Our robots load round work into lathe chucks, in cells that we run and repair ourselves. We need a pneumatic three-jaw parallel gripper that also pushes the work home in the chuck.

1. About 300 a year. The maker is a small machine shop that works from bar and plate. It has no casting or forging tools, and one fitter builds each gripper.
2. Carry work up to 75 kg at half a g on top of gravity. Our rule: total grip is at least four times the sum of that load and any push of the gripper's own on the work. The fingers are ours; some cradle the work, some are smooth steel.
3. Total grip at least 4,450 N at 6.9 bar, 40 mm above the finger faces, even with the grease gone.
4. Each jaw moves 12.7 mm, all together and centred, within 0.3 s.
5. On release, push the work against the chuck's stop with at least 125 N over 8 mm, and follow work lying up to 3 degrees skew.
6. Without fingers: at most 200 mm across, 125 mm high and 6 kg.
7. Wrist: three M8 threads on a 126 mm circle, a 40 mm spigot 2.5 mm high and two 6 mm dowels on a 110 mm circle. The bolts must be reached from the finger side.
8. Fingers: two M8 screws each, 20 mm apart along the jaw's travel, located in 14 mm H7 seats 4.5 mm deep.
9. Air: filtered, 3 to 7 bar, by two G1/4 ports, with G1/8 for purge air. Work must stay gripped at an emergency stop; the robot's valve can trap the air.
10. Signal "gripped" and "open" at 24 V. Leave room for three of our 8 mm inductive sensors, reading the jaws themselves: open, small work, large work.
11. Chips and coolant mist. A million cycles between greasings. We grease and change seals with hand tools.

The designer's answer:

**How much grip, and from what bore**

The 75 kg load at 1.5 g is 75 × 9.81 × 1.5 = 1,104 N. The pusher will lean on the work with about 220 N when pressed back. Four times the sum is 5,300 N of grip, so the carrying rule, and not the 4,450 N floor, sizes the drive.

One cylinder per jaw is the first idea. Without any friction, each needs 1,767 N, which at 6.9 bar is a 57 mm bore. But nothing keeps three of those in step. I take one piston on the axis and a three-armed wedge that pulls all three jaws through slanted T-slots. The jaws are then tied together and centre the work.

The slant is 35 degrees from the axis. A piston stroke of 18.5 mm gives 18.5 × tan 35° = 12.95 mm per jaw. At 45 degrees the stroke could be shorter, but the grip would fall by about 30% and miss the floor. At 30 degrees it would need 22 mm of stroke, and the wedge would rise further too, adding some 7 mm of height.

The bore is 105 mm. Closing acts on the stem side: 0.69 × π/4 × (105² − 25²) = 5,640 N. With friction of 0.1 on the hooks, that becomes 5,640 / tan(35° + 5.7°) = 6,550 N at the jaws. Seals and the tipping friction in the guides take more, and I estimate 5,500 N at 40 mm above the pads. A 100 mm bore would scale to about 4,960 N and fail the rule. A larger one has no wall to go to: at the flats under the jaws 10.5 mm remains, and the sensor clamps' M5 holes stop about 2 mm short of the bore.

**Getting the height back**

The wedge's stem needs a guide near the hooks, because one finger may touch first and take the whole thrust. That is 6,500 N on a bush 25 × 12 mm, or 22 MPa on average, which a PTFE-lined bronze bush takes. With the jaws open, though, the pull passes the bush's upper edge, and the pressure there has to be worked out before release. Bush and rod seal sit in the bore's roof and in a boss that hangs 12.2 mm from it, and the piston is cupped to swallow it. Without the cup the boss would add its own length to the gripper. Below, a PTFE ring guides the piston and an X-ring seals it.

Body, cap, cover and piston are 6061-T6, cut from bar. At 300 a year, and with no casting tools, that suits the shop. Body and cover are hard anodised because things slide on or in them. The piston is hard anodised too. The body's barrel and flange are one piece, so the bore and the deck that carries the jaws have no joint between them.

**Jaws that don't tip**

Each jaw is a T-section, with a foot 36 mm wide and 12 mm high under shoulders in the cover. Its share of the grip, 1,833 N acting 74.5 mm above the deck, tips it with 137 N·m. A foot 64.5 mm long, with 0.08 mm of play, passes that to deck and cover. Their pressures still have to be worked out for a million cycles. Jaws and wedge are 16MnCr5, case-hardened and ground where they slide. The pads stay soft for the M8 threads. Steel sleeves, 14 mm across and standing 4 mm proud, locate the fingers, while the screws carry the grip by friction.

The jaws' backs also shut the cover's windows against chips. Closed, a back overlaps the window's outer end by 1.5 mm; open, its nose still overlaps the inner end by 0.55 mm. Purge air enters through the front lobe, passes round a sensor way by a duct in the deck, and blows out past the wedge.

**Letting go**

An air-driven ejector would need an air line of its own. Springs need none, and the robot's own push resets them. I use a three-armed star between the fingers, on three posts. Each spring has 1.5 mm wire, 13.5 mm mean diameter and 8 coils, so its rate is 80,000 × 1.5⁴ / (8 × 13.5³ × 8) = 2.6 N/mm. Squeezed from 48 to 29 mm, the three push with about 150 N; with the star 9 mm down, about 220 N.

Long, close bushes would jam on skew work. The bronze bushes therefore guide each post on a land only 3 mm long, with nearly 0.4 mm of play. I estimate that the star tilts nearly 4 degrees.

The wrist bolts pass through cap and body, with their heads in vee notches of the cover. The star ends at radius 56 mm and a 13 mm bolt head begins at 56.5, so a bolt comes out past it.

**Air and signals**

Both ports are on one side, 30 degrees apart. The left one leads down through the cap to the piston's underside and opens the jaws. The right one leads up to a cross drilling above the piston. The narrowest drillings are 3.5 mm. At 80 mm/s the piston needs 0.69 l/s of compressed air, or 72 m/s through such a hole, and a stroke takes 18.5 / 80 = 0.23 s.

Two magnets in the piston work two reed switches in slots in the body. A spring pin stops piston and magnets from turning away. Under each jaw a slit block clamps an 8 mm sensor, which looks up at a steel cam in the jaw's sole. The cams slide, so each can be set to its own jaw position. Plastic pins shut the ways while no sensor is fitted.

**Built on its face**

The fitter works upside down, with the cover as the nest. First come bushes, posts and star. Then he slides the jaws down the wedge's hooks and lowers them together into the open guides. Springs, body and six M8 screws follow, then the piston on its M10 bolt, the cap, clamps, switches and sleeves.

The check valve in the right port keeps about 5,600 N on the piston even with the hoses off, so before any service he shuts off the air and opens the valve's hand vent. For greasing, the fingers come off, then the six cover screws. The cover lifts away with the star and lays the jaws bare, with the cylinder still shut. The hooks take their grease through the opening between the jaws' noses. The springs still push with about 30 N as the screws run out, so he holds the cover down. The piston seal comes out from the cap's side. The rod seal needs both ends open.

**Against the brief**

- Shop: met. Every made piece is turned, milled or sawn from stock, apart from the coiled springs. Volume: not shown until the machine and fitting hours for 300 a year are added up.
- 75 kg: to be tested, at 6.9 bar and with fingers that cradle the work. At 3 bar the grip is about 2,400 N, and the rule allows only 25 kg. Run dry, it is 4,500 × 3 / 6.9 = 1,960 N, enough for 18 kg. So a pressure switch for the closing line comes in the box, set at 6.9 bar, and the robot's controller lifts no more than 18 kg until it is on. At a friction of 0.25, 5,500 N holds 1,375 N against a load of 1,324 N, which is almost no reserve. Smooth steel at 0.1 holds 550 N, less 220 N for the star: 17 kg held still with a safety of two on the weight alone, and 11 kg at 1.5 g, or 7.8 kg with dry hooks. At 3 bar, dry, it holds 196 N, less than the star's push, so such fingers may lift nothing until the switch is on. Missed for those fingers. For heavier work, fingers that rely on friction need a lip under it, slim enough to pass between the chuck's jaws.
- Four-times rule: 5,500 N against 5,300 N when greased, to be tested. Missed when dry: the grip then covers only 61 kg. The slant must go to 30 degrees: at 0.17 dry friction, 4,500 × tan 44.7° / tan 39.7° = 5,360 N, for 7 mm of height and a 0.28 s stroke. That clears the rule by only 1%, which a loss of 0.08 bar in the check valve would use up, and taller jaws tip a little more, so the grip for 75 kg must be measured dry too, through that valve.
- 4,450 N with the grease gone: I estimate 4,500 N, a margin of 1%, or 5,360 N at 30 degrees, to be tested through the check valve, where a loss of 0.08 bar would use up that 1%. Longer fingers cost grip: about 4,700 N, greased, at 100 mm.
- Jaw travel: met, 12.95 mm less 0.12 mm of play in the hooks, against 12.7 mm. Time: 0.23 s calculated, or 0.28 s at 30 degrees, to be tested on the robot's valve with the check valve fitted.
- Push: met, about 147 N at its weakest, over 9 mm, against 125 N over 8 mm. Skew: to be tested.
- Size: met without the check valve, about 180 mm across (limit 200) and 113.5 mm high (limit 125), or 120.5 mm at 30 degrees before the hooks are thickened. The valve may stand out 31 mm from its port before it leaves a 200 mm circle, to be checked on the one bought. Mass: about 5 kg estimated without the valve, to be weighed with it.
- Wrist: met for bolts on 126 mm and a recess 40 × 3 mm. The dowel holes lie on 110 mm, but their angles must be asked of the buyer. Fingers: met, two M8 20 mm apart, sleeves 4 mm proud for 4.5 mm seats. Ports: met, two G1/4 and a G1/8.
- Emergency stop: to be tested. The wedge does not lock itself, and with the robot's valve alone a torn hose would drop the work. A pilot-operated check valve with a hand vent therefore comes in the box. It screws into the right port and takes its pilot air from a tee at the left one, so the robot's valve must put no air there at a stop. The grip then holds only while the seals keep the air in: the buyer must say how long is needed, and the leakage be measured against that.
- Signals: met, with two switches and three sensor places. As set, "gripped" covers 1.4 to 9.8 mm of jaw travel; for work outside that, the switch is shifted in its slot.
- Chips and mist: to be tested. A million cycles: missed. The hooks are the weak spot. I estimate 890 MPa at their roots against a fatigue limit near 950. A broken one drops the work: they must be thickened, for the pull at 30 degrees, within the 4.5 mm of height left. At that slant the hooks as drawn would also leave the jaws' lips about 1 mm before the stroke ends, so the thickness, length and place of both have to be worked out together. With the jaws fully open a hook bears on only about 28 mm², so large work gripped at the end of travel wears it fastest.
- Hand-tool service: met, though greasing means taking the fingers and cover off, and new seals mean taking the gripper off the wrist.

The model below doesn't have the new slant and hooks, the check valve or the pressure switch yet, and I won't release it without them. Whether the smooth fingers can have their lip is a question to the buyer, and that miss stays open until they have it.

design.py (build123d, millimetres) builds the pieces and their assembly, and ends with product, the parts list, where each made piece names the folder of its shop programs. Its other words: bodies: what moves as one, the first standing still; joins: how the copies of a body hold; joints: a tree, each at 0 in the pose drawn; flexible: thin and springy; stops: copies that meet at the end of a range; loops: pins that close a linkage; springs: their two ends; cables: drawn only; order: each copy with the way it comes from, and how far; show: about six seconds of the product at work; stands: false if it is held, hung or bolted down; mounted: what a wall, door or bench holds; along: threaded on before the wire is fixed; part_of: the larger machine; yearly: how many are made in a year; spec: the ratings, loads, sizes and flows of such a product; drives: what moves each axis; tools: tool points with their payload. Part 1 of 2:

FILE: design.py
"""Pneumatic three-jaw centric gripper with wedge drive and ejector star, jaws closed."""

from math import cos, degrees, pi, radians, sin, sqrt, tan

from build123d import *


# Layout. Pieces are drawn with the first jaw along +X; FRONT turns it to the front.
FRONT = -90
JAW_ANGLES, NOTCH_ANGLES = (0, 120, 240), (60, 180, 300)
SWITCH_SIDE, PORT_SIDE = 60, 300
CAP_H, BARREL_H, FLANGE_H, COVER_H = 16.5, 32.5, 16.5, 33.5
BODY_H = BARREL_H + FLANGE_H
DECK_Z = CAP_H + BODY_H  # the body's top face, on which the jaws slide
BARREL_D, BARREL_FLAT = 140, 63
LOBE_D, LOBE_FLAT = 180, 70.5
MOUNT_R, MOUNT_D = 63, 9.5  # three M8 bolts to the robot's wrist
LEAD_IN, SMALL_LEAD = 0.5, 0.3

# Threads: major diameter, pitch, tap drill. G1/4 and G1/8 are ISO 228.
THREADS = {"M3": (3, 0.5, 2.5), "M5": (5, 0.8, 4.2), "M6": (6, 1, 5), "M8": (8, 1.25, 6.8), "M10": (10, 1.5, 8.5),
           "G1/8": (9.728, 0.907, 8.8), "G1/4": (13.157, 1.337, 11.8)}
CLEARANCE = {"M5": 5.5, "M6": 6.6, "M8": 9, "M10": 10.5}
HEADS = {"M5": (8.5, 4), "M6": (10, 5), "M8": (13, 6)}  # ISO 4762: diameter, key

# Cylinder
BORE_D, BORE_DEPTH, BORE_LEAD = 105, 36, (0.6, 1.2)
STROKE, SUPPLY_BAR = 18.5, 6.9
STEM_BORE, STEM_PLAY, STEM_HOLE_D = 25, 0.05, 25.4  # the stem touches only its bush and its seal
STEM_BUSH_D, STEM_BUSH_L = 28, 12  # H7 seat for a wrapped bush, ISO 3547; the whole thrust on one jaw puts 6,500 N, or 22 MPa, on it
BOSS_D, BOSS_H, BOSS_ROOT = 40, 12.2, 2  # hangs from the bore's roof, and holds bush and rod seal
ROD_GROOVE_D, ROD_GROOVE_W, ROD_GROOVE_LAND, ROD_SEAL_H = 31, 3.15, 1.2, 2.8
ROD_GROOVE_Z = BORE_DEPTH - BOSS_H + ROD_GROOVE_LAND
WELL_D, WELL_DEPTH, WELL_ARM_W, WELL_ARM_R = 32, 7.5, 18, 28  # room for the wedge in the deck

# Air ports
PORT_SPREAD, PORT_Z = 15, 13.5
OPEN_PORT, CLOSE_PORT = PORT_SIDE - PORT_SPREAD, PORT_SIDE + PORT_SPREAD
PORT_FACE_D, PORT_FACE_R, PORT_THREAD, PORT_DEPTH = 25, 68.5, 9, 13.5
CROSS_Z, PLUG_SEAT_D, PLUG_SEAT_R, PLUG_THREAD = 31, 8.5, 68, 6.5
PLUG_HEAD_D, PLUG_HEAD_H, PLUG_STUB = 7, 2, 5
PASSAGE_R, PASSAGE_D, PASSAGE_DEPTHS = 57.3, 4, {OPEN_PORT: PORT_Z, CLOSE_PORT: CROSS_Z - 0.5}
CROSS_D, SCALLOP_D, SCALLOP_DEPTH = 3.5, 20, 1.5  # the scallop leads the air past the piston's guide ring
PURGE_Z, PURGE_THREAD, PURGE_DEPTH = BARREL_H + FLANGE_H / 2, 8, 10.5
RISER_R, DUCT_W, DUCT_DEPTH, DUCT_OFFSET = 80.5, 4, 3, 7.5  # the purge air's own way to the well
ARROW_PAIR, ARROW_OFFSET, ARROW_SIZE, ARROW_Z, ARROW_LINE, ARROW_DEPTH = 18, 8.5, 5, 39.5, 1, 0.3

# Keyhole slots for the switches, which go in from either end
SLOT_R, SLOT_OFFSET, SLOT_D, SLOT_NECK, SLOT_MOUTH, SLOT_STEP_R = 61, 10.5, 6.5, 4.8, 7, 65
SWITCH_D, SWITCH_L, SWITCH_SCREW_AT, SWITCH_SCREW_L = 6.4, 20, 16.5, 6
CAP_SLOT_D = 6.8  # wider than the body's, so that no step catches a switch
SWITCH_LIFTS = (8, 23)  # piston lifts at the middle of "gripping" and "open"; each switch is on for 6 to either side
# Each switch's lead leaves its slot sideways, above the mounting face, and ends behind the cap in an M8 plug
LEAD_D, LEAD_BEND, LEAD_R, LEAD_ZS, LEAD_OFF = 2.4, 8, 71.6, (1.5, 4.5), 90  # they follow the cap's rim, up to the angle LEAD_OFF
CONNECTOR_D, CONNECTOR_L, CONNECTOR_THREAD, CONNECTOR_MOUTH_D, CONTACT_D, CONTACT_R = 9, 32, 8, 5.8, 1, 1.7
CONNECTOR_SIDE, CONNECTOR_RS = JAW_ANGLES[1], (70, 80)

# Base cap
SPIGOT_H, SPIGOT_PLAY = 5, 0.06
CAP_GROOVE_D, CAP_GROOVE_W, CAP_GROOVE_LAND, CAP_RING = 101.9, 2.65, 1.2, (101, 2)
DISH_D, DISH_DEPTH, DISH_SLOPE = 90, 12.5, 30
BOLT_ROOM_D, BOLT_ROOM_Z = 22, 6
FEED_D, FEED_DEPTH = 3.5, 3.5  # slanted drilling from the dish to the opening passage
PASSAGE_RING, RING_SEAT_D, RING_SEAT_DEPTH = (4.5, 1.5), 7.5, 1.15
BOTTOM_THREAD, BOTTOM_PLUG_L, BOTTOM_PLUG_SUNK = 6.5, 5, 0.2
CAP_SCREW_R, CAP_SCREW_L, CAP_CBORE_D, CAP_CBORE_DEPTH, CAP_SCREW_THREAD = 62, 20, 11, 6.5, 11.5
CAP_SCREW_ANGLES = tuple(range(30, 360, 60))
PILOT_D, PILOT_DEPTH = 40, 3  # H7 recess for the wrist adapter's spigot
WRIST_DOWEL_R, WRIST_DOWEL_ANGLES, WRIST_DOWEL_DEPTH = 55, (120, 240), 8  # H7, for ISO 2338 pins
CAP_DOWEL_R, CAP_DOWEL_ANGLE = 61.5, 165  # clocks the cap to the body, in one position only

# Piston
PISTON_H, PISTON_PLAY, PISTON_STOP_D, PISTON_STOP_H = 12.5, 0.5, 80, 0.5
PISTON_GROOVE_D, PISTON_GROOVE_W, PISTON_GROOVE_Z, X_RING_CORD = 98.8, 4.15, 1.2, 3.53
BAND_GROOVE_D, BAND_GROOVE_Z, BAND_T, BAND_W, BAND_SPLIT = 101.9, 6.6, 1.5, 4, 3  # the guide ring; its groove is as wide as the seal's
CUP_D, HUB_D, HUB_H, HUB_ROOT = 46, 64, 12, 2  # the cup takes the body's boss, and its floor is level with the rim's underside
STEM_SEAT_DEPTH, BOLT_SEAT_D, BOLT_SEAT_Z = 2.5, 19, -8
MAGNET_D, MAGNET_H, MAGNET_R, MAGNET_SPREAD, MAGNET_POCKET_D = 8, 5, 45.5, 10, 8.2
KEY_PIN_D, KEY_PIN_L, KEY_PIN_R, KEY_PIN_DEPTH, KEY_PIN_SLIP_D = 3, 8, 8.5, 3, 3.3
BOLT_L, BOLT_THREAD, WASHER_D, WASHER_BORE, WASHER_H = 20, 16, 16, 10.7, 1.5
PISTON_Z = CAP_H + SPIGOT_H

# Wedge and hooks; root, face, under and top lie square to the slant, from where the axis meets the deck
WEDGE_ANGLE = 35
JAW_TRAVEL = STROKE * tan(radians(WEDGE_ANGLE))
WEDGE_D, WEDGE_LOW, WEDGE_HIGH, WEDGE_FILLET, WEDGE_UNDERCUT = 62, -7, 10, 5.5, 0.3
ARM_R, ARM_LEAD = 30, 1
HOOK_W, HOOK_WEB, HOOK_NECK, HOOK_RADIUS = 16, 7, 8.4, 0.5
HOOK_PLAY, HOOK_SIDE_PLAY = 0.1, 0.2  # the flanks of the three T-slots guide the wedge's head
HOOK_ROOT, HOOK_FACE, HOOK_UNDER, HOOK_TOP = 9.6, 10.2, 16.3, 21.3
HOOK_EDGE = 0.6  # chamfer under each hook, clear of the radii at the roots of the jaw's lips
LIP_END, LIP_RUN_OUT = 6.5, 4  # so far up the slant the jaw's lips end, and run out into the T-slot's flanks with this radius
STEM_END = PISTON_Z - STEM_SEAT_DEPTH - DECK_Z
STEM_LEAD, STEM_RELIEF_D, STEM_RELIEF_W = (0.5, 1), 24.2, 1.3

# Jaws, from the gripper's axis when closed
PAD_R, PAD_L, PAD_W, PAD_CORNER, PAD_TOP = 38.5, 35, 22, 3, 34.5
SLEEVE_PITCH, SLEEVE_D, SLEEVE_BORE, SLEEVE_L, SLEEVE_SEAT, SLEEVE_PLAY = 20, 14, 8.4, 8, 4, 0.03
SLEEVE_RS = (PAD_R - SLEEVE_PITCH / 2, PAD_R + SLEEVE_PITCH / 2)
FINGER_THREAD = 12
JAW_NOSE, JAW_END, JAW_CORNER, JAW_GAP = 7, 71.5, 5.5, 0.6
BACK_W, BACK_H, BACK_LEAD, FOOT_H, SHOULDER_ROOT = 26, 29, 1, 12, 0.5
GUIDE_W, GUIDE_PLAY, GUIDE_LEAD = 36, 0.08, 0.8
GREASE_W, GREASE_DEPTH = 10, 1

# Sensor cams, each clamped in a T-slot in its jaw's sole
TRACK_FROM, TRACK_W, TRACK_H, TRACK_NECK, TRACK_LIP = 52, 20, 5, 14, 2.5
CAM_L, CAM_PLAY, CAM_GAP, CAM_SCREW_L = 6, 0.4, 0.4, 4
CAM_TRIPS = (12, 1, 6)  # jaw travel from which each cam damps its sensor, for 6 mm: open, small work gripped, large work gripped

# Cover
NOTCH_HALF, NOTCH_SLOPE, NOTCH_FILLET = 29, 30, 6.5
RIM_CHAMFER_H, RIM_CHAMFER_ANGLE = 3, 30
WINDOW_FROM, WINDOW_TO, WINDOW_W = 20.5, 70, PAD_W + 0.6
COVER_SCREW_R, COVER_SCREW_SPREAD, COVER_SCREW_L, COVER_CBORE_D, COVER_CBORE_DEPTH = 74, 25, 40, 15, 8.5
COVER_SCREW_ANGLES = tuple(a + s * COVER_SCREW_SPREAD for a in JAW_ANGLES for s in (-1, 1))
GUIDE_END, GUIDE_H, CHANNEL_W, CHANNEL_H = 85.3, FOOT_H + GUIDE_PLAY, 27.2, BACK_H + 0.3
DOWEL_D, DOWEL_L, DOWEL_R, DOWEL_ANGLES, DOWEL_PRESS_D, DOWEL_SLIP_D = 6, 16, 58, (35, 205), 5.97, 6.03

# Ejector star
STAR_GAP, STAR_H, STAR_R, STAR_HEAD_W, STAR_HEAD_R, STAR_NECK_W = 9, 5.5, 56, 17, 35, 12
STAR_HOLLOW, STAR_SHOULDER = 30, 2.2
STAR_Z = DECK_Z + COVER_H + STAR_GAP
STAR_SINK_D, STAR_SCREW_L, STAR_SCREW_HEAD = 15.5, 16, 13.44
POST_R, POST_D, POST_HOLE_D, POST_AF, POST_FLAT_L = 43, 12, 12.8, 11, 8.5
POST_THREAD, COLLAR_D, COLLAR_H, COLLAR_ROOM_D, POST_PIP_D, POST_PIP_L = 13, 15, 3, 18, 11.5, 4
BUSH_D, BUSH_L, BUSH_PRESS, BUSH_LIP, BUSH_LEAD = 16, 8, 0.05, 2, 0.6  # pressing closes the bore by 0.03
BUSH_BORE, BUSH_LAND, BUSH_RELIEF_D = 12.4, 3, 13.4  # a short, loose land lets the star tilt 4 degrees to lie on skew work
BUSH_Z = COVER_H - BUSH_LIP - BUSH_L
POST_L = COVER_H + STAR_GAP - BUSH_Z
SPRING_D, SPRING_WIRE, SPRING_COILS, SPRING_FREE, SPRING_POCKET_D, SPRING_POCKET = 15, 1.5, 8, 48, 16, 8.5
SPRING_L = SPRING_POCKET + BUSH_Z - COLLAR_H

# Sensor clamps, from the barrel's flat and their own middle
CLAMP_T, CLAMP_W, CLAMP_H, CLAMP_SLIT = 16.5, 28, 22.5, 1.2
CLAMP_SCREW_Y, CLAMP_SCREW_Z, CLAMP_CBORE_D, CLAMP_CBORE_DEPTH = 8.5, 5.25, 9, 4.5
CLAMP_Z = BARREL_H - CLAMP_H / 2  # its top bears under the flange
CLAMP_FIX_L, CLAMP_PINCH_L, CLAMP_THREAD = 18, 10, 7.5
SENSOR_D, SENSOR_SEAT_D, SENSOR_WAY_D, SENSOR_R, BLANK_L = 8, 8.03, 8.2, BARREL_FLAT + CLAMP_T / 2, 38.5

DOWN = (Align.CENTER, Align.CENTER, Align.MAX)
UP = (Align.CENTER, Align.CENTER, Align.MIN)


def polar(r, angle, across=0):
    a = radians(angle)
    return r * cos(a) - across * sin(a), r * sin(a) + across * cos(a)


def circle_of(r, angles):
    return [polar(r, a) for a in angles]


def side(angle, r, z, across=0):
    """A plane on the flank, looking outward, its y upward."""
    return Plane((*polar(r, angle, across), z), x_dir=(*polar(1, angle + 90), 0), z_dir=(*polar(1, angle), 0))


def from_top(points, z):
    return Locations(*[(x, y, z) for x, y in points])


def from_below(points, z=0):
    return Locations(*[Location((x, y, z), (180, 0, 0)) for x, y in points])


def drill_depth(thread, depth):
    return round(depth + 1.5 * THREADS[thread][1] + 0.05, 1)


def hole(d, depth):
    Cylinder(d / 2, depth, align=DOWN, mode=Mode.SUBTRACT)


def lead_in(d, size=LEAD_IN):
    Cone(d / 2 - size, d / 2 + size, 2 * size, align=DOWN, mode=Mode.SUBTRACT)


def tapped(thread, depth, drilled=None):
    hole(THREADS[thread][0], depth)
    hole(THREADS[thread][2], drilled or drill_depth(thread, depth))


def turned(points, roots=(), radius=0):
    """Half a section, (radius, z), to revolve about Z; the corners at roots are rounded."""
    with BuildSketch(Plane.XZ) as section:
        Polygon(*points, align=None)
        for root in roots:
            fillet(section.vertices().sort_by_distance(root)[0], radius)
    return section.sketch


def trefoil(d, flat, first):
    """A circle with three flats, the first of them facing that angle."""
    with BuildSketch() as outline:
        Circle(d / 2)
        RegularPolygon(flat, 3, major_radius=False, rotation=first + 180, mode=Mode.INTERSECT)
    return outline.sketch


SLOT_CENTRES = [polar(SLOT_R, SWITCH_SIDE, s * SLOT_OFFSET) for s in (-1, 1)]


def switch_slots(d):
    with BuildSketch() as slots:
        with Locations(*[Location(p, SWITCH_SIDE) for p in SLOT_CENTRES]):
            Circle(d / 2)
            Rectangle(SLOT_STEP_R - SLOT_R, SLOT_NECK, align=(Align.MIN, Align.CENTER))
            with Locations((SLOT_STEP_R - SLOT_R, 0)):
                Rectangle(LOBE_FLAT - SLOT_R, SLOT_MOUTH, align=(Align.MIN, Align.CENTER))
    return slots.sketch


def arrowheads():
    """Corners of the four engraved arrowheads: apart over the opening port, together over the closing one."""
    half = ARROW_SIZE / 2
    places = [(pair * ARROW_PAIR + s * ARROW_OFFSET, -pair * s) for pair in (-1, 1) for s in (-1, 1)]
    return [[(x + way * half, 0), (x - way * half, way * half), (x - way * half, -way * half)] for x, way in places]


CAP_DOWEL = polar(CAP_DOWEL_R, CAP_DOWEL_ANGLE)
SCALLOP_R = BORE_D / 2 + SCALLOP_DEPTH - SCALLOP_D / 2
DUCT = [(RISER_R, 0), (RISER_R, DUCT_OFFSET), (WELL_ARM_R + DUCT_OFFSET, DUCT_OFFSET), (WELL_ARM_R, 0)]


def make_body():
    """Cylinder barrel and flange in one; z = 0 is the face for the cap."""
    with BuildPart() as body:
        extrude(trefoil(BARREL_D, BARREL_FLAT, JAW_ANGLES[0]), BARREL_H)
        extrude(Plane.XY.offset(BARREL_H) * trefoil(LOBE_D, LOBE_FLAT, NOTCH_ANGLES[0]), FLANGE_H)
        # Bore, and the boss with its rod seal groove and bush seat
        bore, boss, stem, bush = BORE_D / 2, BOSS_D / 2, STEM_HOLE_D / 2, STEM_BUSH_D / 2
        end, groove, floor = BORE_DEPTH - BOSS_H, ROD_GROOVE_Z, BODY_H - WELL_DEPTH
        revolve(turned([(0, 0), (bore + BORE_LEAD[0], 0), (bore, BORE_LEAD[1]), (bore, BORE_DEPTH), (boss, BORE_DEPTH), (boss, end),
                        (stem + SMALL_LEAD, end), (stem, end + SMALL_LEAD), (stem, groove), (ROD_GROOVE_D / 2, groove),
                        (ROD_GROOVE_D / 2, groove + ROD_GROOVE_W), (stem, groove + ROD_GROOVE_W), (stem, floor - STEM_BUSH_L),
                        (bush, floor - STEM_BUSH_L), (bush, floor - LEAD_IN), (bush + LEAD_IN, floor), (0, floor)], [(boss, BORE_DEPTH)], BOSS_ROOT),
                Axis.Z, mode=Mode.SUBTRACT)
        with from_top([polar(SCALLOP_R, CLOSE_PORT)], BORE_DEPTH):
            hole(SCALLOP_D, BORE_DEPTH - CROSS_Z)
        # Well for the wedge, spring pockets and dowel holes
        with BuildSketch(Plane.XY.offset(BODY_H)):
            Circle(WELL_D / 2)
            with PolarLocations(WELL_ARM_R / 2, 3):
                SlotCenterToCenter(WELL_ARM_R, WELL_ARM_W)
        extrude(amount=-WELL_DEPTH, mode=Mode.SUBTRACT)
        with from_top(circle_of(POST_R, NOTCH_ANGLES), BODY_H):
            hole(SPRING_POCKET_D, SPRING_POCKET)
            lead_in(SPRING_POCKET_D)
        for places in (from_top(circle_of(DOWEL_R, DOWEL_ANGLES), BODY_H), from_below([CAP_DOWEL])):
            with places:
                hole(DOWEL_PRESS_D, DOWEL_L / 2)
                lead_in(DOWEL_PRESS_D)
        # Bolt holes, sensor ways and switch slots
        with from_top(circle_of(MOUNT_R, NOTCH_ANGLES), BODY_H):
            hole(MOUNT_D, BODY_H)
        with from_top(circle_of(COVER_SCREW_R, COVER_SCREW_ANGLES), BODY_H):
            hole(THREADS["M8"][0], FLANGE_H)
        with from_top(circle_of(SENSOR_R, JAW_ANGLES), BODY_H):
            hole(SENSOR_WAY_D, FLANGE_H)
        with from_below(circle_of(CAP_SCREW_R, CAP_SCREW_ANGLES)):
            tapped("M6", CAP_SCREW_THREAD)
        extrude(switch_slots(SLOT_D), BODY_H, mode=Mode.SUBTRACT)
        # Upright passages
        for angle, depth in PASSAGE_DEPTHS.items():
            with from_below([polar(PASSAGE_R, angle)]):
                hole(PASSAGE_D, depth)
        # G1/4 ports to ISO 228, and the plugged cross drilling to the piston's top
        with Locations(*[side(a, PORT_FACE_R, PORT_Z) for a in (OPEN_PORT, CLOSE_PORT)]):
            Cylinder(PORT_FACE_D / 2, BARREL_D / 2 - PORT_FACE_R + 1, align=UP, mode=Mode.SUBTRACT)
            tapped("G1/4", PORT_THREAD, PORT_DEPTH)
        with Locations(side(CLOSE_PORT, PLUG_SEAT_R, CROSS_Z)):
            Cylinder(PLUG_SEAT_D / 2, LOBE_D / 2 - PLUG_SEAT_R, align=UP, mode=Mode.SUBTRACT)
            tapped("M5", PLUG_THREAD, PLUG_SEAT_R - PASSAGE_R)
            hole(CROSS_D, PLUG_SEAT_R - bore + 1)
        # G1/8 purge port. It ends short of the first sensor way; a riser, and a duct in the deck, lead round that to the well
        with Locations(side(JAW_ANGLES[0], LOBE_D / 2, PURGE_Z)):
            tapped("G1/8", PURGE_THREAD, PURGE_DEPTH)
        with from_top(DUCT[:1], BODY_H):
            hole(DUCT_W, BODY_H - PURGE_Z)
        with BuildSketch(Plane.XY.offset(BODY_H)):
            for start, end in zip(DUCT, DUCT[1:]):
                SlotCenterPoint((Vector(start) + Vector(end)) / 2, end, DUCT_W)
        extrude(amount=-DUCT_DEPTH, mode=Mode.SUBTRACT)
        with Locations(*[side(a, BARREL_FLAT, CLAMP_Z + s * CLAMP_SCREW_Z, -CLAMP_SCREW_Y) for a in JAW_ANGLES for s in (-1, 1)]):
            tapped("M5", CLAMP_THREAD)
        with BuildSketch(side(PORT_SIDE, LOBE_FLAT, ARROW_Z)):
            for corners in arrowheads():
                arrow = Face(Wire.make_polygon(corners))
                add(Face(arrow.outer_wire().offset_2d(ARROW_LINE / 2), [arrow.outer_wire().offset_2d(-ARROW_LINE / 2)]))
        extrude(amount=-ARROW_DEPTH, mode=Mode.SUBTRACT)
    return body.part


DISH_FLOOR_D = DISH_D - 2 * DISH_DEPTH * tan(radians(DISH_SLOPE))
FEED_R, FEED_Z = DISH_D / 2 - FEED_DEPTH * tan(radians(DISH_SLOPE)), PISTON_Z - FEED_DEPTH
FEED_L = (PASSAGE_R - FEED_R) / cos(radians(DISH_SLOPE))
FEED_WAY = (*polar(cos(radians(DISH_SLOPE)), OPEN_PORT), -sin(radians(DISH_SLOPE)))
PASSAGES = circle_of(PASSAGE_R, (OPEN_PORT, CLOSE_PORT))


def make_cap():
    """Closes the bore; z = 0 is the mounting face."""
    with BuildPart() as cap:
        extrude(trefoil(BARREL_D, BARREL_FLAT, JAW_ANGLES[0]), CAP_H)
        # Spigot with its O-ring groove, dish and room for the piston bolt
        spigot, groove = (BORE_D - SPIGOT_PLAY) / 2, CAP_H + CAP_GROOVE_LAND
        revolve(turned([(0, CAP_H), (spigot, CAP_H), (spigot, groove), (CAP_GROOVE_D / 2, groove), (CAP_GROOVE_D / 2, groove + CAP_GROOVE_W),
                        (spigot, groove + CAP_GROOVE_W), (spigot, PISTON_Z - LEAD_IN), (spigot - LEAD_IN, PISTON_Z), (0, PISTON_Z)]), Axis.Z)
        with Locations((0, 0, PISTON_Z)):
            Cone(DISH_FLOOR_D / 2, DISH_D / 2, DISH_DEPTH, align=DOWN, mode=Mode.SUBTRACT)
            hole(BOLT_ROOM_D, PISTON_Z - BOLT_ROOM_Z)
        with from_top(circle_of(MOUNT_R, NOTCH_ANGLES), CAP_H):
            hole(MOUNT_D, CAP_H)
        extrude(switch_slots(CAP_SLOT_D), CAP_H, mode=Mode.SUBTRACT)
        # The clocking dowel's hole is reamed together with those for the wrist
        with from_top([CAP_DOWEL], CAP_H):
            hole(DOWEL_SLIP_D, CAP_H)
            lead_in(DOWEL_SLIP_D)
        # Mounting face, screws and bottom ports
        with from_below([(0, 0)]):
            hole(PILOT_D, PILOT_DEPTH)
            lead_in(PILOT_D)
        with from_below(circle_of(WRIST_DOWEL_R, WRIST_DOWEL_ANGLES)):
            hole(DOWEL_D, WRIST_DOWEL_DEPTH)
            lead_in(DOWEL_D)
        with from_below(circle_of(CAP_SCREW_R, CAP_SCREW_ANGLES)):
            hole(CAP_CBORE_D, CAP_CBORE_DEPTH)
            hole(CLEARANCE["M6"], CAP_H)
        with from_below(PASSAGES):
            tapped("M5", BOTTOM_THREAD, CAP_H)
        with from_top(PASSAGES, CAP_H):
            hole(RING_SEAT_D, RING_SEAT_DEPTH)
        with Locations(Plane((*polar(FEED_R, OPEN_PORT), FEED_Z), z_dir=FEED_WAY).offset(-1)):
            Cylinder(FEED_D / 2, FEED_L + 1, align=UP, mode=Mode.SUBTRACT)
    return cap.part


NOTCH_ROOT = LOBE_FLAT - NOTCH_HALF * tan(radians(NOTCH_SLOPE))


def cover_outline():
    with BuildSketch() as outline:
        add(trefoil(LOBE_D, LOBE_FLAT, NOTCH_ANGLES[0]))
        with PolarLocations(0, 3, NOTCH_ANGLES[0]):
            mouth = 2 * LOBE_FLAT - NOTCH_ROOT
            Polygon((NOTCH_ROOT, 0), (mouth, -2 * NOTCH_HALF), (mouth, 2 * NOTCH_HALF), align=None, mode=Mode.SUBTRACT)
        fillet(outline.vertices().sort_by_distance((0, 0, 0))[:3], NOTCH_FILLET)
    return outline.sketch


def guide_outline(width):
    """Three channels that meet on the axis."""
    with BuildSketch() as outline:
        with PolarLocations(GUIDE_END / 2, 3):
            Rectangle(GUIDE_END, width)
        fillet(outline.vertices().sort_by_distance((0, 0, 0))[-6:], JAW_CORNER)
    return outline.sketch


def window_outline():
    with BuildSketch() as outline:
        with Locations(((WINDOW_FROM + WINDOW_TO) / 2, 0)):
            RectangleRounded(WINDOW_TO - WINDOW_FROM, WINDOW_W, PAD_CORNER)
    return outline.sketch


def make_cover():
    """Shields and guides the jaws; z = 0 lies on the deck."""
    with BuildPart() as cover:
        extrude(cover_outline(), COVER_H)
        lobe, cut = LOBE_D / 2, RIM_CHAMFER_H * tan(radians(RIM_CHAMFER_ANGLE))
        revolve(turned([(lobe + cut, COVER_H - 2 * RIM_CHAMFER_H), (lobe + cut, COVER_H), (lobe - cut, COVER_H)]), Axis.Z, mode=Mode.SUBTRACT)
        # Stepped guides for the jaws
        extrude(guide_outline(GUIDE_W), GUIDE_H, mode=Mode.SUBTRACT)
        chamfer(cover.faces().sort_by(Axis.Z)[0].inner_wires()[0].edges(), GUIDE_LEAD)
        extrude(guide_outline(CHANNEL_W), CHANNEL_H, mode=Mode.SUBTRACT)
        for angle in JAW_ANGLES:
            extrude(Rot(0, 0, angle) * window_outline(), COVER_H, mode=Mode.SUBTRACT)
        with from_top(circle_of(COVER_SCREW_R, COVER_SCREW_ANGLES), COVER_H):
            hole(COVER_CBORE_D, COVER_CBORE_DEPTH)
            hole(CLEARANCE["M8"], COVER_H)
        with from_top(SLOT_CENTRES, COVER_H):
            hole(SLOT_D, COVER_H)
        # Seats of the post bushes and dowel holes
        with from_below(circle_of(POST_R, NOTCH_ANGLES)):
            hole(POST_HOLE_D, COVER_H)
            hole(BUSH_D, BUSH_Z + BUSH_L)
            hole(COLLAR_ROOM_D, BUSH_Z - BUSH_LEAD)
            lead_in(COLLAR_ROOM_D)
        with from_below(circle_of(POST_R, NOTCH_ANGLES), BUSH_Z - BUSH_LEAD):
            Cone(BUSH_D / 2, COLLAR_ROOM_D / 2, BUSH_LEAD, align=DOWN, mode=Mode.SUBTRACT)
        with from_below(circle_of(DOWEL_R, DOWEL_ANGLES)):
            hole(DOWEL_SLIP_D, DOWEL_L / 2 + 1)
            lead_in(DOWEL_SLIP_D)
    return cover.part


MAGNET_CENTRES = circle_of(MAGNET_R, (SWITCH_SIDE - MAGNET_SPREAD, SWITCH_SIDE + MAGNET_SPREAD))


def make_piston():
    # z = 0 is the rim's underside and lower stop, the raised land its upper one; only the guide ring and the seal touch the bore
    with BuildPart() as piston:
        rim, top, hub, cup = (BORE_D - PISTON_PLAY) / 2, PISTON_H - PISTON_STOP_H, HUB_D / 2, CUP_D / 2
        grooves = [corner for d, z in ((PISTON_GROOVE_D, PISTON_GROOVE_Z), (BAND_GROOVE_D, BAND_GROOVE_Z))
                   for corner in ((rim, z), (d / 2, z), (d / 2, z + PISTON_GROOVE_W), (rim, z + PISTON_GROOVE_W))]
        revolve(turned([(0, -HUB_H), (hub - LEAD_IN, -HUB_H), (hub, LEAD_IN - HUB_H), (hub, -HUB_ROOT), (hub + HUB_ROOT, 0), (rim - SMALL_LEAD, 0),
                        (rim, SMALL_LEAD), *grooves, (rim, top - LEAD_IN), (rim - LEAD_IN, top), (PISTON_STOP_D / 2 + PISTON_STOP_H, top),
                        (PISTON_STOP_D / 2, PISTON_H), (cup + LEAD_IN, PISTON_H), (cup, PISTON_H - LEAD_IN), (cup, HUB_ROOT), (cup - HUB_ROOT, 0), (0, 0)]), Axis.Z)
        hole(CLEARANCE["M10"], HUB_H)
        hole(STEM_BORE, STEM_SEAT_DEPTH)
        lead_in(STEM_BORE, SMALL_LEAD)
        with from_below([(0, 0)], -HUB_H):
            hole(BOLT_SEAT_D, HUB_H + BOLT_SEAT_Z)
            lead_in(BOLT_SEAT_D)
        with from_top(MAGNET_CENTRES, top):
            hole(MAGNET_POCKET_D, MAGNET_H)
            lead_in(MAGNET_POCKET_D, SMALL_LEAD)
        with from_top([(KEY_PIN_R, 0)], -STEM_SEAT_DEPTH):
            hole(KEY_PIN_SLIP_D, KEY_PIN_DEPTH + SMALL_LEAD)
            lead_in(KEY_PIN_SLIP_D, SMALL_LEAD)
    return piston.part


def slanted_cut(angle, y_from, y_to, low, high, radius=0):
    """Cuts a bar along the slant, between two distances across the jaw and two from the slant's origin."""
    with BuildSketch() as section:
        with Locations(((y_from + y_to) / 2, (low + high) / 2)):
            Rectangle(abs(y_to - y_from), high - low)
        if radius:
            fillet(section.vertices(), radius)
    extrude(Rot(0, 0, angle) * Rot(0, 90 - WEDGE_ANGLE, 0) * Plane.YZ.location * section.sketch, LOBE_D / 2, both=True, mode=Mode.SUBTRACT)


def wedge_outline():
    """Three arms; their chamfered tips lead the jaws on."""
    with BuildSketch() as outline:
        with PolarLocations(ARM_R / 2, 3):
            Rectangle(ARM_R, HOOK_W)
        chamfer(outline.vertices().sort_by_distance((0, 0, 0))[-6:], ARM_LEAD)
        fillet(outline.vertices().sort_by_distance((0, 0, 0))[:3], WEDGE_FILLET)
    return outline.sketch


def make_wedge():
    # Stem and three T-shaped hooks; z = 0 is level with the deck when the jaws are closed
    with BuildPart() as wedge:
        stem = (STEM_BORE - STEM_PLAY) / 2
        revolve(turned([(0, STEM_END), (stem - STEM_LEAD[0], STEM_END), (stem, STEM_END + STEM_LEAD[1]), (stem, WEDGE_LOW - STEM_RELIEF_W),
                        (STEM_RELIEF_D / 2, WEDGE_LOW - STEM_RELIEF_W), (STEM_RELIEF_D / 2, WEDGE_LOW), (WEDGE_D / 2, WEDGE_LOW),
                        (WEDGE_D / 2, WEDGE_HIGH), (0, WEDGE_HIGH)]), Axis.Z)
        with BuildSketch(Plane.XY.offset(WEDGE_LOW - WEDGE_UNDERCUT)):
            Circle(WEDGE_D)
            add(wedge_outline(), mode=Mode.SUBTRACT)
        extrude(amount=WEDGE_HIGH - WEDGE_LOW + WEDGE_UNDERCUT, mode=Mode.SUBTRACT)
        for angle in JAW_ANGLES:
            slanted_cut(angle, -HOOK_W, HOOK_W, HOOK_TOP, WEDGE_D)
            for s in (-1, 1):
                slanted_cut(angle, s * HOOK_WEB / 2, s * HOOK_W, HOOK_ROOT, HOOK_UNDER, HOOK_RADIUS)
        corners = [polar(HOOK_UNDER / cos(radians(WEDGE_ANGLE)), angle, s * HOOK_W / 2) for angle in JAW_ANGLES for s in (-1, 1)]
        chamfer([wedge.edges().sort_by_distance((*p, 0))[0] for p in corners], HOOK_EDGE)
        with from_below([(0, 0)], STEM_END):
            tapped("M10", BOLT_THREAD)
        with from_below([(KEY_PIN_R, 0)], STEM_END):
            hole(KEY_PIN_D, KEY_PIN_L - KEY_PIN_DEPTH)
            lead_in(KEY_PIN_D, SMALL_LEAD)
    return wedge.part


def jaw_outline(width):
    """A jaw from above; its nose is bevelled to clear its neighbours."""
    lean = tan(radians(60))
    nose, shoulder = JAW_NOSE * lean - JAW_GAP, (width / 2 + JAW_GAP) / lean
    with BuildSketch() as outline:
        Polygon((JAW_NOSE, -nose), (shoulder, -width / 2), (JAW_END, -width / 2), (JAW_END, width / 2), (shoulder, width / 2), (JAW_NOSE, nose), align=None)
        fillet(outline.vertices().group_by(Axis.X)[-1], JAW_CORNER)
    return outline.sketch


def pad_outline():
    with BuildSketch() as outline:
        with Locations((PAD_R, 0)):
            RectangleRounded(PAD_L, PAD_W, PAD_CORNER)
    return outline.sketch


def make_jaw():
    """T-section slide with a raised finger pad; z = 0 is its sole."""
    with BuildPart() as jaw:
        extrude(jaw_outline(GUIDE_W - GUIDE_PLAY), FOOT_H)
        extrude(jaw_outline(BACK_W), BACK_H)
        extrude(pad_outline(), PAD_TOP)
        # Radii at the roots of the shoulders, against cracks in the quench
        with BuildSketch(Plane.YZ.offset(JAW_END - JAW_CORNER)):
            with Locations((0, FOOT_H + SHOULDER_ROOT / 2)):
                Rectangle(BACK_W + 2 * SHOULDER_ROOT, SHOULDER_ROOT)
            with Locations(*[(s * (BACK_W / 2 + SHOULDER_ROOT), FOOT_H + SHOULDER_ROOT) for s in (-1, 1)]):
                Circle(SHOULDER_ROOT, mode=Mode.SUBTRACT)
        extrude(amount=JAW_NOSE + 2 + JAW_CORNER - JAW_END)
        # Chamfers that lead the back into the cover
        with Locations(*[Location((0, s * BACK_W / 2, BACK_H), (45, 0, 0)) for s in (-1, 1)]):
            Box(2 * JAW_END + 2, BACK_LEAD * sqrt(2), BACK_LEAD * sqrt(2), mode=Mode.SUBTRACT)
        # Slanted T-slot for the hook, and a groove for grease and purge air
        # The lips' roots are rounded; at the roof the T-slot cutter leaves its corners sharp
        head, lips, roof = (HOOK_W + HOOK_SIDE_PLAY) / 2, HOOK_UNDER - HOOK_PLAY / 2, HOOK_TOP + HOOK_PLAY / 2
        slanted_cut(0, -GUIDE_W, GUIDE_W, 0, HOOK_FACE)
        slanted_cut(0, -HOOK_NECK / 2, HOOK_NECK / 2, 0, HOOK_UNDER)
        slanted_cut(0, -head, head, lips, roof, HOOK_RADIUS)
        slanted_cut(0, -head, head, lips + HOOK_RADIUS, roof)
        Box(2 * JAW_END + 2, GREASE_W, GREASE_DEPTH, align=UP, mode=Mode.SUBTRACT)
        # The lips end short of the nose, where they are still thick enough for the hook's pull
        with BuildSketch(Plane.XY.rotated((0, 90 - WEDGE_ANGLE, 0))):
            with Locations((-LIP_END, 0)):
                RectangleRounded(BACK_H, 2 * head, LIP_RUN_OUT, align=(Align.MAX, Align.CENTER))
        extrude(amount=lips + HOOK_RADIUS, mode=Mode.SUBTRACT)
        # Track for the sensor cam, so deep that only the cam damps the sensor
        for width, low in ((TRACK_NECK, 0), (TRACK_W, TRACK_LIP)):
            with BuildSketch(Plane.XY.offset(low)):
                SlotCenterPoint((JAW_END, 0), (TRACK_FROM, 0), width)
            extrude(amount=TRACK_H - low, mode=Mode.SUBTRACT)
        # H7 seats (ISO 286) for the sleeves, M8 for the finger
        with from_top([(r, 0) for r in SLEEVE_RS], PAD_TOP):
            hole(SLEEVE_D, SLEEVE_SEAT)
            lead_in(SLEEVE_D, SMALL_LEAD)
            tapped("M8", SLEEVE_SEAT + FINGER_THREAD)
    return jaw.part


def make_cam():
    # Target for an 8 mm inductive sensor; z = 0 is the jaw's sole. Its set screw pushes it down on the track's lips. To set it, a key is put up
    # the empty sensor way, slackens the screw and holds the cam while the jaw is moved
    with BuildPart() as cam:
        for width, low in ((TRACK_NECK, CAM_GAP), (TRACK_W, TRACK_LIP)):
            with Locations((0, 0, low)):
                Box(CAM_L, width - CAM_PLAY, TRACK_H - CAM_PLAY - low, align=UP)
        Hole(THREADS["M3"][0] / 2)
    return cam.part


def make_sleeve():
    """A slip fit in the H7 seats (ISO 286) of jaw and finger. It only centres: the finger's two screws carry the grip by friction."""
    with BuildPart() as sleeve:
        Cylinder((SLEEVE_D - SLEEVE_PLAY) / 2, SLEEVE_L, align=UP)
        chamfer(sleeve.edges().filter_by(GeomType.CIRCLE), SMALL_LEAD)
        Hole(SLEEVE_BORE / 2)
    return sleeve.part


def star_outline():
    with BuildSketch() as outline:
        with PolarLocations(STAR_R / 2, 3, NOTCH_ANGLES[0]):
            Rectangle(STAR_R, STAR_NECK_W)
        fillet(outline.vertices().sort_by_distance((0, 0, 0))[:3], STAR_HOLLOW)
        with PolarLocations((STAR_R + STAR_HEAD_R) / 2, 3, NOTCH_ANGLES[0]):
            Rectangle(STAR_R - STAR_HEAD_R, STAR_HEAD_W)
        roots = [polar(STAR_HEAD_R, a, s * STAR_NECK_W / 2) for a in NOTCH_ANGLES for s in (-1, 1)]
        fillet([outline.vertices().sort_by_distance(p)[0] for p in roots], STAR_SHOULDER)
    return outline.sketch


def make_star():
    with BuildPart() as star:
        extrude(star_outline(), STAR_H)
        with from_top(circle_of(POST_R, NOTCH_ANGLES), STAR_H):
            CounterSinkHole(CLEARANCE["M6"] / 2, STAR_SINK_D / 2, counter_sink_angle=90)
    return star.part


def make_post():
    """z = 0 is the collar's stop face."""
    with BuildPart() as post:
        shank, pip, end = POST_D / 2, POST_PIP_D / 2, -COLLAR_H - POST_PIP_L
        revolve(turned([(0, end), (pip - LEAD_IN, end), (pip, end + LEAD_IN), (pip, -COLLAR_H), (COLLAR_D / 2, -COLLAR_H), (COLLAR_D / 2, 0),
                        (shank, 0), (shank, POST_L - LEAD_IN), (shank - LEAD_IN, POST_L), (0, POST_L)]), Axis.Z)
        with Locations(*[(s * (POST_AF + POST_D) / 2, 0, POST_L) for s in (-1, 1)]):
            Box(POST_D, POST_D, POST_FLAT_L, align=DOWN, mode=Mode.SUBTRACT)
        with Locations((0, 0, POST_L)):
            tapped("M6", POST_THREAD)
    return post.part


def make_bush():
    # Guides a post, and stops its collar
    with BuildPart() as bush:
        Cylinder((BUSH_D + BUSH_PRESS) / 2, BUSH_L, align=UP)
        chamfer(bush.edges().filter_by(GeomType.CIRCLE).sort_by(Axis.Z)[-1], LEAD_IN)
        with from_below([(0, 0)]):
            hole(BUSH_BORE, BUSH_L)
            hole(BUSH_RELIEF_D, BUSH_L - BUSH_LAND - LEAD_IN)
        with from_below([(0, 0)], BUSH_L - BUSH_LAND - LEAD_IN):
            Cone(BUSH_BORE / 2, BUSH_RELIEF_D / 2, LEAD_IN, align=DOWN, mode=Mode.SUBTRACT)
    return bush.part


def make_spring():
    # Between its pocket in the deck and a post's collar; the three push with 150 N, and 220 N with the star down.
    # Sliding the rated work along oiled chuck jaws takes 125 N
    with BuildPart() as spring:
        Cylinder(SPRING_D / 2, SPRING_L, align=UP)
        Hole(SPRING_D / 2 - SPRING_WIRE)
    return spring.part


CLAMP_FIXES = [(-CLAMP_SCREW_Y, s * CLAMP_SCREW_Z) for s in (-1, 1)]
CLAMP_PINCH = (CLAMP_SCREW_Y, 0)


def make_clamp():
    """Slit block for an 8 mm sensor; z = 0 lies on the barrel's flat, y is upward."""
    with BuildPart() as clamp:
        Box(CLAMP_W, CLAMP_H, CLAMP_T, align=UP)
        with Locations((0, 0, CLAMP_T / 2)):
            Cylinder(SENSOR_SEAT_D / 2, CLAMP_H, rotation=(90, 0, 0), mode=Mode.SUBTRACT)
            Box(CLAMP_W / 2, CLAMP_H, CLAMP_SLIT, align=(Align.MIN, Align.CENTER, Align.CENTER), mode=Mode.SUBTRACT)
        with Locations(Location((0, -CLAMP_H / 2, CLAMP_T / 2), (90, 0, 0))):
            lead_in(SENSOR_SEAT_D, SMALL_LEAD)
        with from_top([*CLAMP_FIXES, CLAMP_PINCH], CLAMP_T):
            hole(CLAMP_CBORE_D, CLAMP_CBORE_DEPTH)
        with from_top(CLAMP_FIXES, CLAMP_T):
            hole(CLEARANCE["M5"], CLAMP_T)
        with from_top([CLAMP_PINCH], CLAMP_T):
            hole(CLEARANCE["M5"], CLAMP_T / 2)
            hole(THREADS["M5"][0], CLAMP_T)
    return clamp.part


def make_blank():
    # Keeps chips out of a sensor way while no sensor is fitted
    with BuildPart() as blank:
        Cylinder(SENSOR_D / 2, BLANK_L, align=UP)
        chamfer(blank.edges().filter_by(GeomType.CIRCLE).sort_by(Axis.Z)[-1], LEAD_IN)
    return blank.part


# Bought parts


def key_socket(z, across_flats, depth):
    with BuildSketch(Plane.XY.offset(z)) as socket:
        RegularPolygon(across_flats / 2, 6, major_radius=False)
    extrude(socket.sketch, -depth, mode=Mode.SUBTRACT)


def make_cap_screw(thread, length):
    """ISO 4762"""
    d, (head, key) = THREADS[thread][0], HEADS[thread]
    with BuildPart() as screw:
        revolve(turned([(0, -length), (d / 2 - 0.6, -length), (d / 2, 0.6 - length), (d / 2, 0), (head / 2, 0), (head / 2, 0.9 * d),
                        (head / 2 - 0.09 * d, d), (0, d)]), Axis.Z)
        key_socket(d, key, 0.55 * d)
    return screw.part


def make_star_screw():
    """ISO 10642"""
    r, head = THREADS["M6"][0] / 2, STAR_SCREW_HEAD / 2
    with BuildPart() as screw:
        revolve(turned([(0, -STAR_SCREW_L), (r - 0.6, -STAR_SCREW_L), (r, 0.6 - STAR_SCREW_L), (r, r - head), (head, 0), (0, 0)]), Axis.Z)
        key_socket(0, 4, 2.6)
    return screw.part


def make_piston_bolt():
    """ISO 7380"""
    r = THREADS["M10"][0] / 2
    with BuildPart() as screw:
        revolve(turned([(0, -BOLT_L), (r - 0.6, -BOLT_L), (r, 0.6 - BOLT_L), (r, 0), (8.75, 0), (8.75, 0.8), (7.95, 2.2), (3.5, 5.5), (0, 5.5)]), Axis.Z)
        key_socket(5.5, 6, 3.3)
    return screw.part


def make_set_screw(thread, length):
    """ISO 4026"""
    r = THREADS[thread][0] / 2
    with BuildPart() as screw:
        revolve(turned([(0, -length), (0.76 * r, -length), (r, 0.24 * r - length), (r, 0), (0, 0)]), Axis.Z)
        key_socket(0, r, min(2, 0.4 * length))
    return screw.part


def make_plug():
    with BuildPart() as plug:
        Cylinder(PLUG_HEAD_D / 2, PLUG_HEAD_H, align=UP)
        Cylinder(THREADS["M5"][0] / 2, PLUG_STUB, align=DOWN)
        key_socket(PLUG_HEAD_H, 3, 2.5)
    return plug.part


def make_dowel():
    with BuildPart() as dowel:
        Cylinder(DOWEL_D / 2, DOWEL_L, align=UP)
        chamfer(dowel.edges().filter_by(GeomType.CIRCLE), 0.6)
    return dowel.part


def make_key_pin():
    """ISO 8752"""
    with BuildPart() as pin:
        Cylinder(KEY_PIN_D / 2, KEY_PIN_L, align=UP)
        chamfer(pin.edges().filter_by(GeomType.CIRCLE), 0.3)
        Hole(KEY_PIN_D / 2 - 0.6)
        Box(KEY_PIN_D, 0.3, KEY_PIN_L, align=(Align.MIN, Align.CENTER, Align.MIN), mode=Mode.SUBTRACT)
    return pin.part


def make_magnet():
    with BuildPart() as magnet:
        Cylinder(MAGNET_D / 2, MAGNET_H, align=UP)
        chamfer(magnet.edges().filter_by(GeomType.CIRCLE), 0.15)
    return magnet.part


def make_washer():
    with BuildPart() as washer:
        Cylinder(WASHER_D / 2, WASHER_H, align=UP)
        Hole(WASHER_BORE / 2)
    return washer.part


def make_stem_bush():
    """ISO 3547"""
    with BuildPart() as bush:
        Cylinder(STEM_BUSH_D / 2, STEM_BUSH_L, align=UP)
        Hole(STEM_BORE / 2)
        chamfer(bush.edges().filter_by(GeomType.CIRCLE), SMALL_LEAD)
    return bush.part


def make_band():
    """Split guide ring."""
    with BuildPart() as band:
        Cylinder(BAND_GROOVE_D / 2 + BAND_T, BAND_W)
        Hole(BAND_GROOVE_D / 2)
        with Locations((-BAND_GROOVE_D / 2, 0, 0)):
            Box(4 * BAND_T, BAND_SPLIT, BAND_W, mode=Mode.SUBTRACT)
    return band.part


def make_o_ring(bore, cord):
    with BuildPart() as ring:
        Torus((bore + cord) / 2, cord / 2)
    return ring.part


def make_x_ring():
    with BuildPart() as ring:
        with BuildSketch(Plane.XZ):
            with Locations(((BORE_D + PISTON_GROOVE_D) / 4, 0)):
                RectangleRounded(X_RING_CORD, X_RING_CORD, 0.7)
                with PolarLocations(X_RING_CORD / 2 + 0.7, 4):
                    Circle(1.1, mode=Mode.SUBTRACT)
        revolve(axis=Axis.Z)
    return ring.part


def make_rod_seal():
    """U-cup, its lips at z = 0."""
    inner, outer, lip = STEM_BORE / 2, ROD_GROOVE_D / 2, 0.3
    with BuildPart() as seal:
        revolve(turned([(inner - lip, 0), (inner + 0.6, 0), ((inner + outer) / 2, ROD_SEAL_H / 2), (outer - 0.6, 0), (outer + lip, 0),
                        (outer - 0.1, ROD_SEAL_H), (inner + 0.1, ROD_SEAL_H)]), Axis.Z)
    return seal.part


def make_switch():
    """Reed switch for a keyhole slot; its lead leaves at z = 0, its set screw faces +X."""
    with BuildPart() as switch:
        Cylinder(SWITCH_D / 2, SWITCH_L, align=UP)
        chamfer(switch.edges().filter_by(GeomType.CIRCLE), LEAD_IN)
        with Locations(side(0, SWITCH_D / 2, SWITCH_SCREW_AT)):
            hole(THREADS["M3"][0], SWITCH_D)
    return switch.part


def make_connector():
    """M8 plug, IEC 61076-2-104, keyed by the pattern of its three pins; it is moulded on the lead at z = 0."""
    with BuildPart() as plug:
        Cylinder(CONNECTOR_D / 2, CONNECTOR_L - CONNECTOR_THREAD, align=UP)
        chamfer(plug.edges().filter_by(GeomType.CIRCLE).sort_by(Axis.Z)[0], CONNECTOR_D / 4)
        with Locations((0, 0, CONNECTOR_L)):
            Cylinder(THREADS["M8"][0] / 2, CONNECTOR_THREAD, align=DOWN)
            hole(CONNECTOR_MOUTH_D, CONNECTOR_THREAD)
        with from_top(circle_of(CONTACT_R, (0, 90, 180)), CONNECTOR_L - CONNECTOR_THREAD):
            Cylinder(CONTACT_D / 2, CONNECTOR_THREAD - 1, align=UP)
    return plug.part


def at(z, angle=0, xy=(0, 0), flip=False):
    """A place in the product, from the frame that the pieces are drawn in."""
    return Rot(0, 0, FRONT) * Pos(*xy, z) * Rot(0, 0, angle) * Rot(180 * flip, 0, 0)


def on_side(angle, r, z, across=0):
    return at(CAP_H) * side(angle, r, z, across).location


def point(r, angle, z, across=0):
    return [*polar(r, angle + FRONT, across), z]

POSTS = circle_of(POST_R, NOTCH_ANGLES)
MAGNET_Z = PISTON_Z + PISTON_H - PISTON_STOP_H - MAGNET_H
SWITCH_ZS = [MAGNET_Z + MAGNET_H / 2 - SWITCH_L / 2 + lift for lift in SWITCH_LIFTS]
SET_SCREWS = [(p, z + SWITCH_SCREW_AT) for p, z in zip(SLOT_CENTRES, SWITCH_ZS)]
CAMS = [(a, polar(SENSOR_R - trip - CAM_L / 2, a)) for a, trip in zip(JAW_ANGLES, CAM_TRIPS)]
WASHER_Z = PISTON_Z + BOLT_SEAT_Z - WASHER_H
CLAMP_SEAT = BARREL_FLAT + CLAMP_T - CLAMP_CBORE_DEPTH

if __name__ == "__main__":
    jaw, sleeve, post, bush, spring = make_jaw(), make_sleeve(), make_post(), make_bush(), make_spring()
    clamp, blank, dowel, magnet, switch, connector = make_clamp(), make_blank(), make_dowel(), make_magnet(), make_switch(), make_connector()
    cover_screw, cap_screw, star_screw = make_cap_screw("M8", COVER_SCREW_L), make_cap_screw("M6", CAP_SCREW_L), make_star_screw()
    fix_screw, pinch_screw = make_cap_screw("M5", CLAMP_FIX_L), make_cap_screw("M5", CLAMP_PINCH_L)
    bottom_plug, switch_screw = make_set_screw("M5", BOTTOM_PLUG_L), make_set_screw("M3", SWITCH_SCREW_L)
    passage_ring, cam, cam_screw = make_o_ring(*PASSAGE_RING), make_cam(), make_set_screw("M3", CAM_SCREW_L)
    assembly = Compound(children=[
        at(CAP_H) * make_body(),  # Body-1
        at(0) * make_cap(),  # Base cap-1
        at(DECK_Z) * make_cover(),  # Cover-1
        at(PISTON_Z) * make_piston(),  # Piston-1
        at(DECK_Z) * make_wedge(),  # Wedge-1
        *[at(DECK_Z, a) * jaw for a in JAW_ANGLES],  # Jaw
        *[at(DECK_Z + PAD_TOP - SLEEVE_SEAT, a, polar(r, a)) * sleeve for a in JAW_ANGLES for r in SLEEVE_RS],  # Sleeve
        *[at(DECK_Z, a, p) * cam for a, p in CAMS],  # Sensor cam
        *[at(DECK_Z + TRACK_H - CAM_SCREW_L, a, p, flip=True) * cam_screw for a, p in CAMS],  # Cam screw
        at(STAR_Z) * make_star(),  # Star-1
        *[at(DECK_Z + BUSH_Z, a, polar(POST_R, a)) * post for a in NOTCH_ANGLES],  # Post
        *[at(DECK_Z + BUSH_Z, 0, p) * bush for p in POSTS],  # Post bush
        *[at(DECK_Z - SPRING_POCKET, 0, p) * spring for p in POSTS],  # Star spring
        *[at(STAR_Z + STAR_H - (STAR_SINK_D - STAR_SCREW_HEAD) / 2, 0, p) * star_screw for p in POSTS],  # Star screw
        *[at(DECK_Z + COVER_H - COVER_CBORE_DEPTH, 0, p) * cover_screw for p in circle_of(COVER_SCREW_R, COVER_SCREW_ANGLES)],  # Cover screw
        *[at(DECK_Z - DOWEL_L / 2, 0, p) * dowel for p in circle_of(DOWEL_R, DOWEL_ANGLES)],  # Cover dowel
        *[at(CAP_CBORE_DEPTH, 0, p, flip=True) * cap_screw for p in circle_of(CAP_SCREW_R, CAP_SCREW_ANGLES)],  # Cap screw
        at(CAP_H - DOWEL_L / 2, 0, CAP_DOWEL) * dowel,  # Cap dowel-1
        at(WASHER_Z, flip=True) * make_piston_bolt(),  # Piston bolt-1
        at(WASHER_Z) * make_washer(),  # Sealing washer-1
        at(DECK_Z + STEM_END - KEY_PIN_DEPTH, 0, (KEY_PIN_R, 0)) * make_key_pin(),  # Spring pin-1
        *[at(MAGNET_Z, 0, p) * magnet for p in MAGNET_CENTRES],  # Magnet
        at(PISTON_Z + PISTON_GROOVE_Z + PISTON_GROOVE_W / 2) * make_x_ring(),  # Piston seal-1
        at(PISTON_Z + BAND_GROOVE_Z + PISTON_GROOVE_W / 2) * make_band(),  # Guide ring-1
        at(DECK_Z - WELL_DEPTH - STEM_BUSH_L) * make_stem_bush(),  # Stem bush-1
        at(CAP_H + ROD_GROOVE_Z + ROD_GROOVE_W - ROD_SEAL_H) * make_rod_seal(),  # Rod seal-1
        at(CAP_H + CAP_GROOVE_LAND + CAP_GROOVE_W / 2) * make_o_ring(*CAP_RING),  # Cap O-ring-1
        *[at(CAP_H - RING_SEAT_DEPTH / 2, 0, p) * passage_ring for p in PASSAGES],  # Passage O-ring
        *[at(BOTTOM_PLUG_SUNK, 0, p, flip=True) * bottom_plug for p in PASSAGES],  # Bottom plug
        on_side(CLOSE_PORT, PLUG_SEAT_R, CROSS_Z) * make_plug(),  # Cross plug-1
        *[on_side(a, BARREL_FLAT, CLAMP_Z) * clamp for a in JAW_ANGLES],  # Sensor clamp
        *[on_side(a, CLAMP_SEAT, CLAMP_Z + z, y) * fix_screw for a in JAW_ANGLES for y, z in CLAMP_FIXES],  # Clamp screw
        *[on_side(a, CLAMP_SEAT, CLAMP_Z, CLAMP_SCREW_Y) * pinch_screw for a in JAW_ANGLES],  # Pinch screw
        *[at(CAP_H + CLAMP_Z - CLAMP_H / 2, 0, p) * blank for p in circle_of(SENSOR_R, JAW_ANGLES)],  # Blanking pin
        *[at(z, SWITCH_SIDE, p) * switch for p, z in zip(SLOT_CENTRES, SWITCH_ZS)],  # Reed switch
        *[at(z, SWITCH_SIDE, p) * side(0, SWITCH_SCREW_L - SLOT_D / 2, 0).location * switch_screw for p, z in SET_SCREWS],  # Switch screw
        *[at(CONNECTOR_D / 2, CONNECTOR_SIDE, polar(r, CONNECTOR_SIDE)) * Rot(-90, 0, 0) * connector for r in CONNECTOR_RS],  # Switch plug
    ])


def copies(name, count, first=1):
    return [f"{name}-{i}" for i in range(first, first + count)]


def female(thread, start, end):
    return {"male": False, "d": THREADS[thread][0], "pitch": THREADS[thread][1], "from": start, "to": end}


def outward(angle):
    return point(1, angle, 0)


def lead_way(z, across, low, r):
    """From a switch down and out of its slot, and along the cap's rim at the height low to its plug, which lies at r."""
    mouth, level = (SWITCH_SIDE + degrees((across + run) / LEAD_R) for run in (0, LEAD_BEND))
    way = [(point(SLOT_R + LEAD_D / 2, SWITCH_SIDE, z, across), BELOW), (point(LEAD_R, mouth, low + LEAD_BEND), BELOW),
           *[(point(LEAD_R, a, low), outward(a + 90)) for a in (level, LEAD_OFF)], (point(r, CONNECTOR_SIDE, CONNECTOR_D / 2), outward(CONNECTOR_SIDE + 90))]
    return [["housing", *place] for place in way]


ABOVE, BELOW = [0, 0, 1], [0, 0, -1]
OPENING_N = SUPPLY_BAR / 10 * pi / 4 * BORE_D**2
CLOSING_N = SUPPLY_BAR / 10 * pi / 4 * (BORE_D**2 - STEM_BORE**2)
# Least grip of all three jaws together, the full grip, and their height above the pads. Less the seals' drag, and with a friction of 0.1 at the
# greased hooks and guides, the wedge gives the full grip there, and 4,700 N at a height of 100; run dry, at 0.17, it still gives the least grip.
GRIP_N, FULL_GRIP_N, GRIP_AT = 4450, 5500, 40
JAWS = list(enumerate(JAW_ANGLES, 1))

product = {
    "name": "Pneumatic three-jaw centric gripper with ejector star",
    "yearly": 300,
    "part_of": "industrial robot",
    "stands": False,
    "mounted": ["Base cap-1"],
    "pieces": {
        "Body": {"folder": "body", "material": "aluminium 6061-T6", "finish": "#828282 anodised aluminium"},
        "Base cap": {"folder": "base_cap", "material": "aluminium 6061-T6", "finish": "#9c9c9c anodised aluminium"},
        "Cover": {"folder": "cover", "material": "aluminium 6061-T6", "finish": "#666666 anodised aluminium"},
        "Piston": {"folder": "piston", "material": "aluminium 6061-T6", "finish": "#8a8a84 anodised aluminium"},
        "Wedge": {"folder": "wedge", "material": "case-hardening steel 16MnCr5", "finish": "#b4b4b4 nickel plated steel"},
        "Jaw": {"folder": "jaw", "material": "case-hardening steel 16MnCr5", "finish": "#b4b4b4 nickel plated steel"},
        "Sleeve": {"folder": "sleeve", "material": "steel C45", "finish": "#262626 blackened steel"},
        "Sensor cam": {"folder": "sensor_cam", "material": "free-cutting steel 11SMnPb30", "finish": "#262626 blackened steel"},
        "Star": {"folder": "star", "material": "aluminium 6061-T6", "finish": "#1e1e1e anodised aluminium"},
        "Post": {"folder": "post", "material": "alloy steel 42CrMo4", "finish": "#262626 blackened steel"},
        "Post bush": {"folder": "post_bush", "material": "phosphor bronze", "finish": "bronze"},
        "Star spring": {"folder": "star_spring", "material": "spring steel", "finish": "steel"},
        "Sensor clamp": {"folder": "sensor_clamp", "material": "aluminium 6061-T6", "finish": "#1e1e1e anodised aluminium"},
        "Blanking pin": {"folder": "blanking_pin", "material": "acetal (POM)", "finish": "black plastic"},
        "Star screw": {"bought": f"ISO10642 M6x{STAR_SCREW_L}", "finish": "steel"},
        "Cover screw": {"bought": f"ISO4762 M8x{COVER_SCREW_L}", "finish": "steel"},
        "Cap screw": {"bought": f"ISO4762 M6x{CAP_SCREW_L}", "finish": "steel"},
        "Piston bolt": {"bought": f"ISO7380 M10x{BOLT_L}", "finish": "blackened steel"},
        "Clamp screw": {"bought": f"ISO4762 M5x{CLAMP_FIX_L}", "finish": "steel"},
        "Pinch screw": {"bought": f"ISO4762 M5x{CLAMP_PINCH_L}", "finish": "steel"},
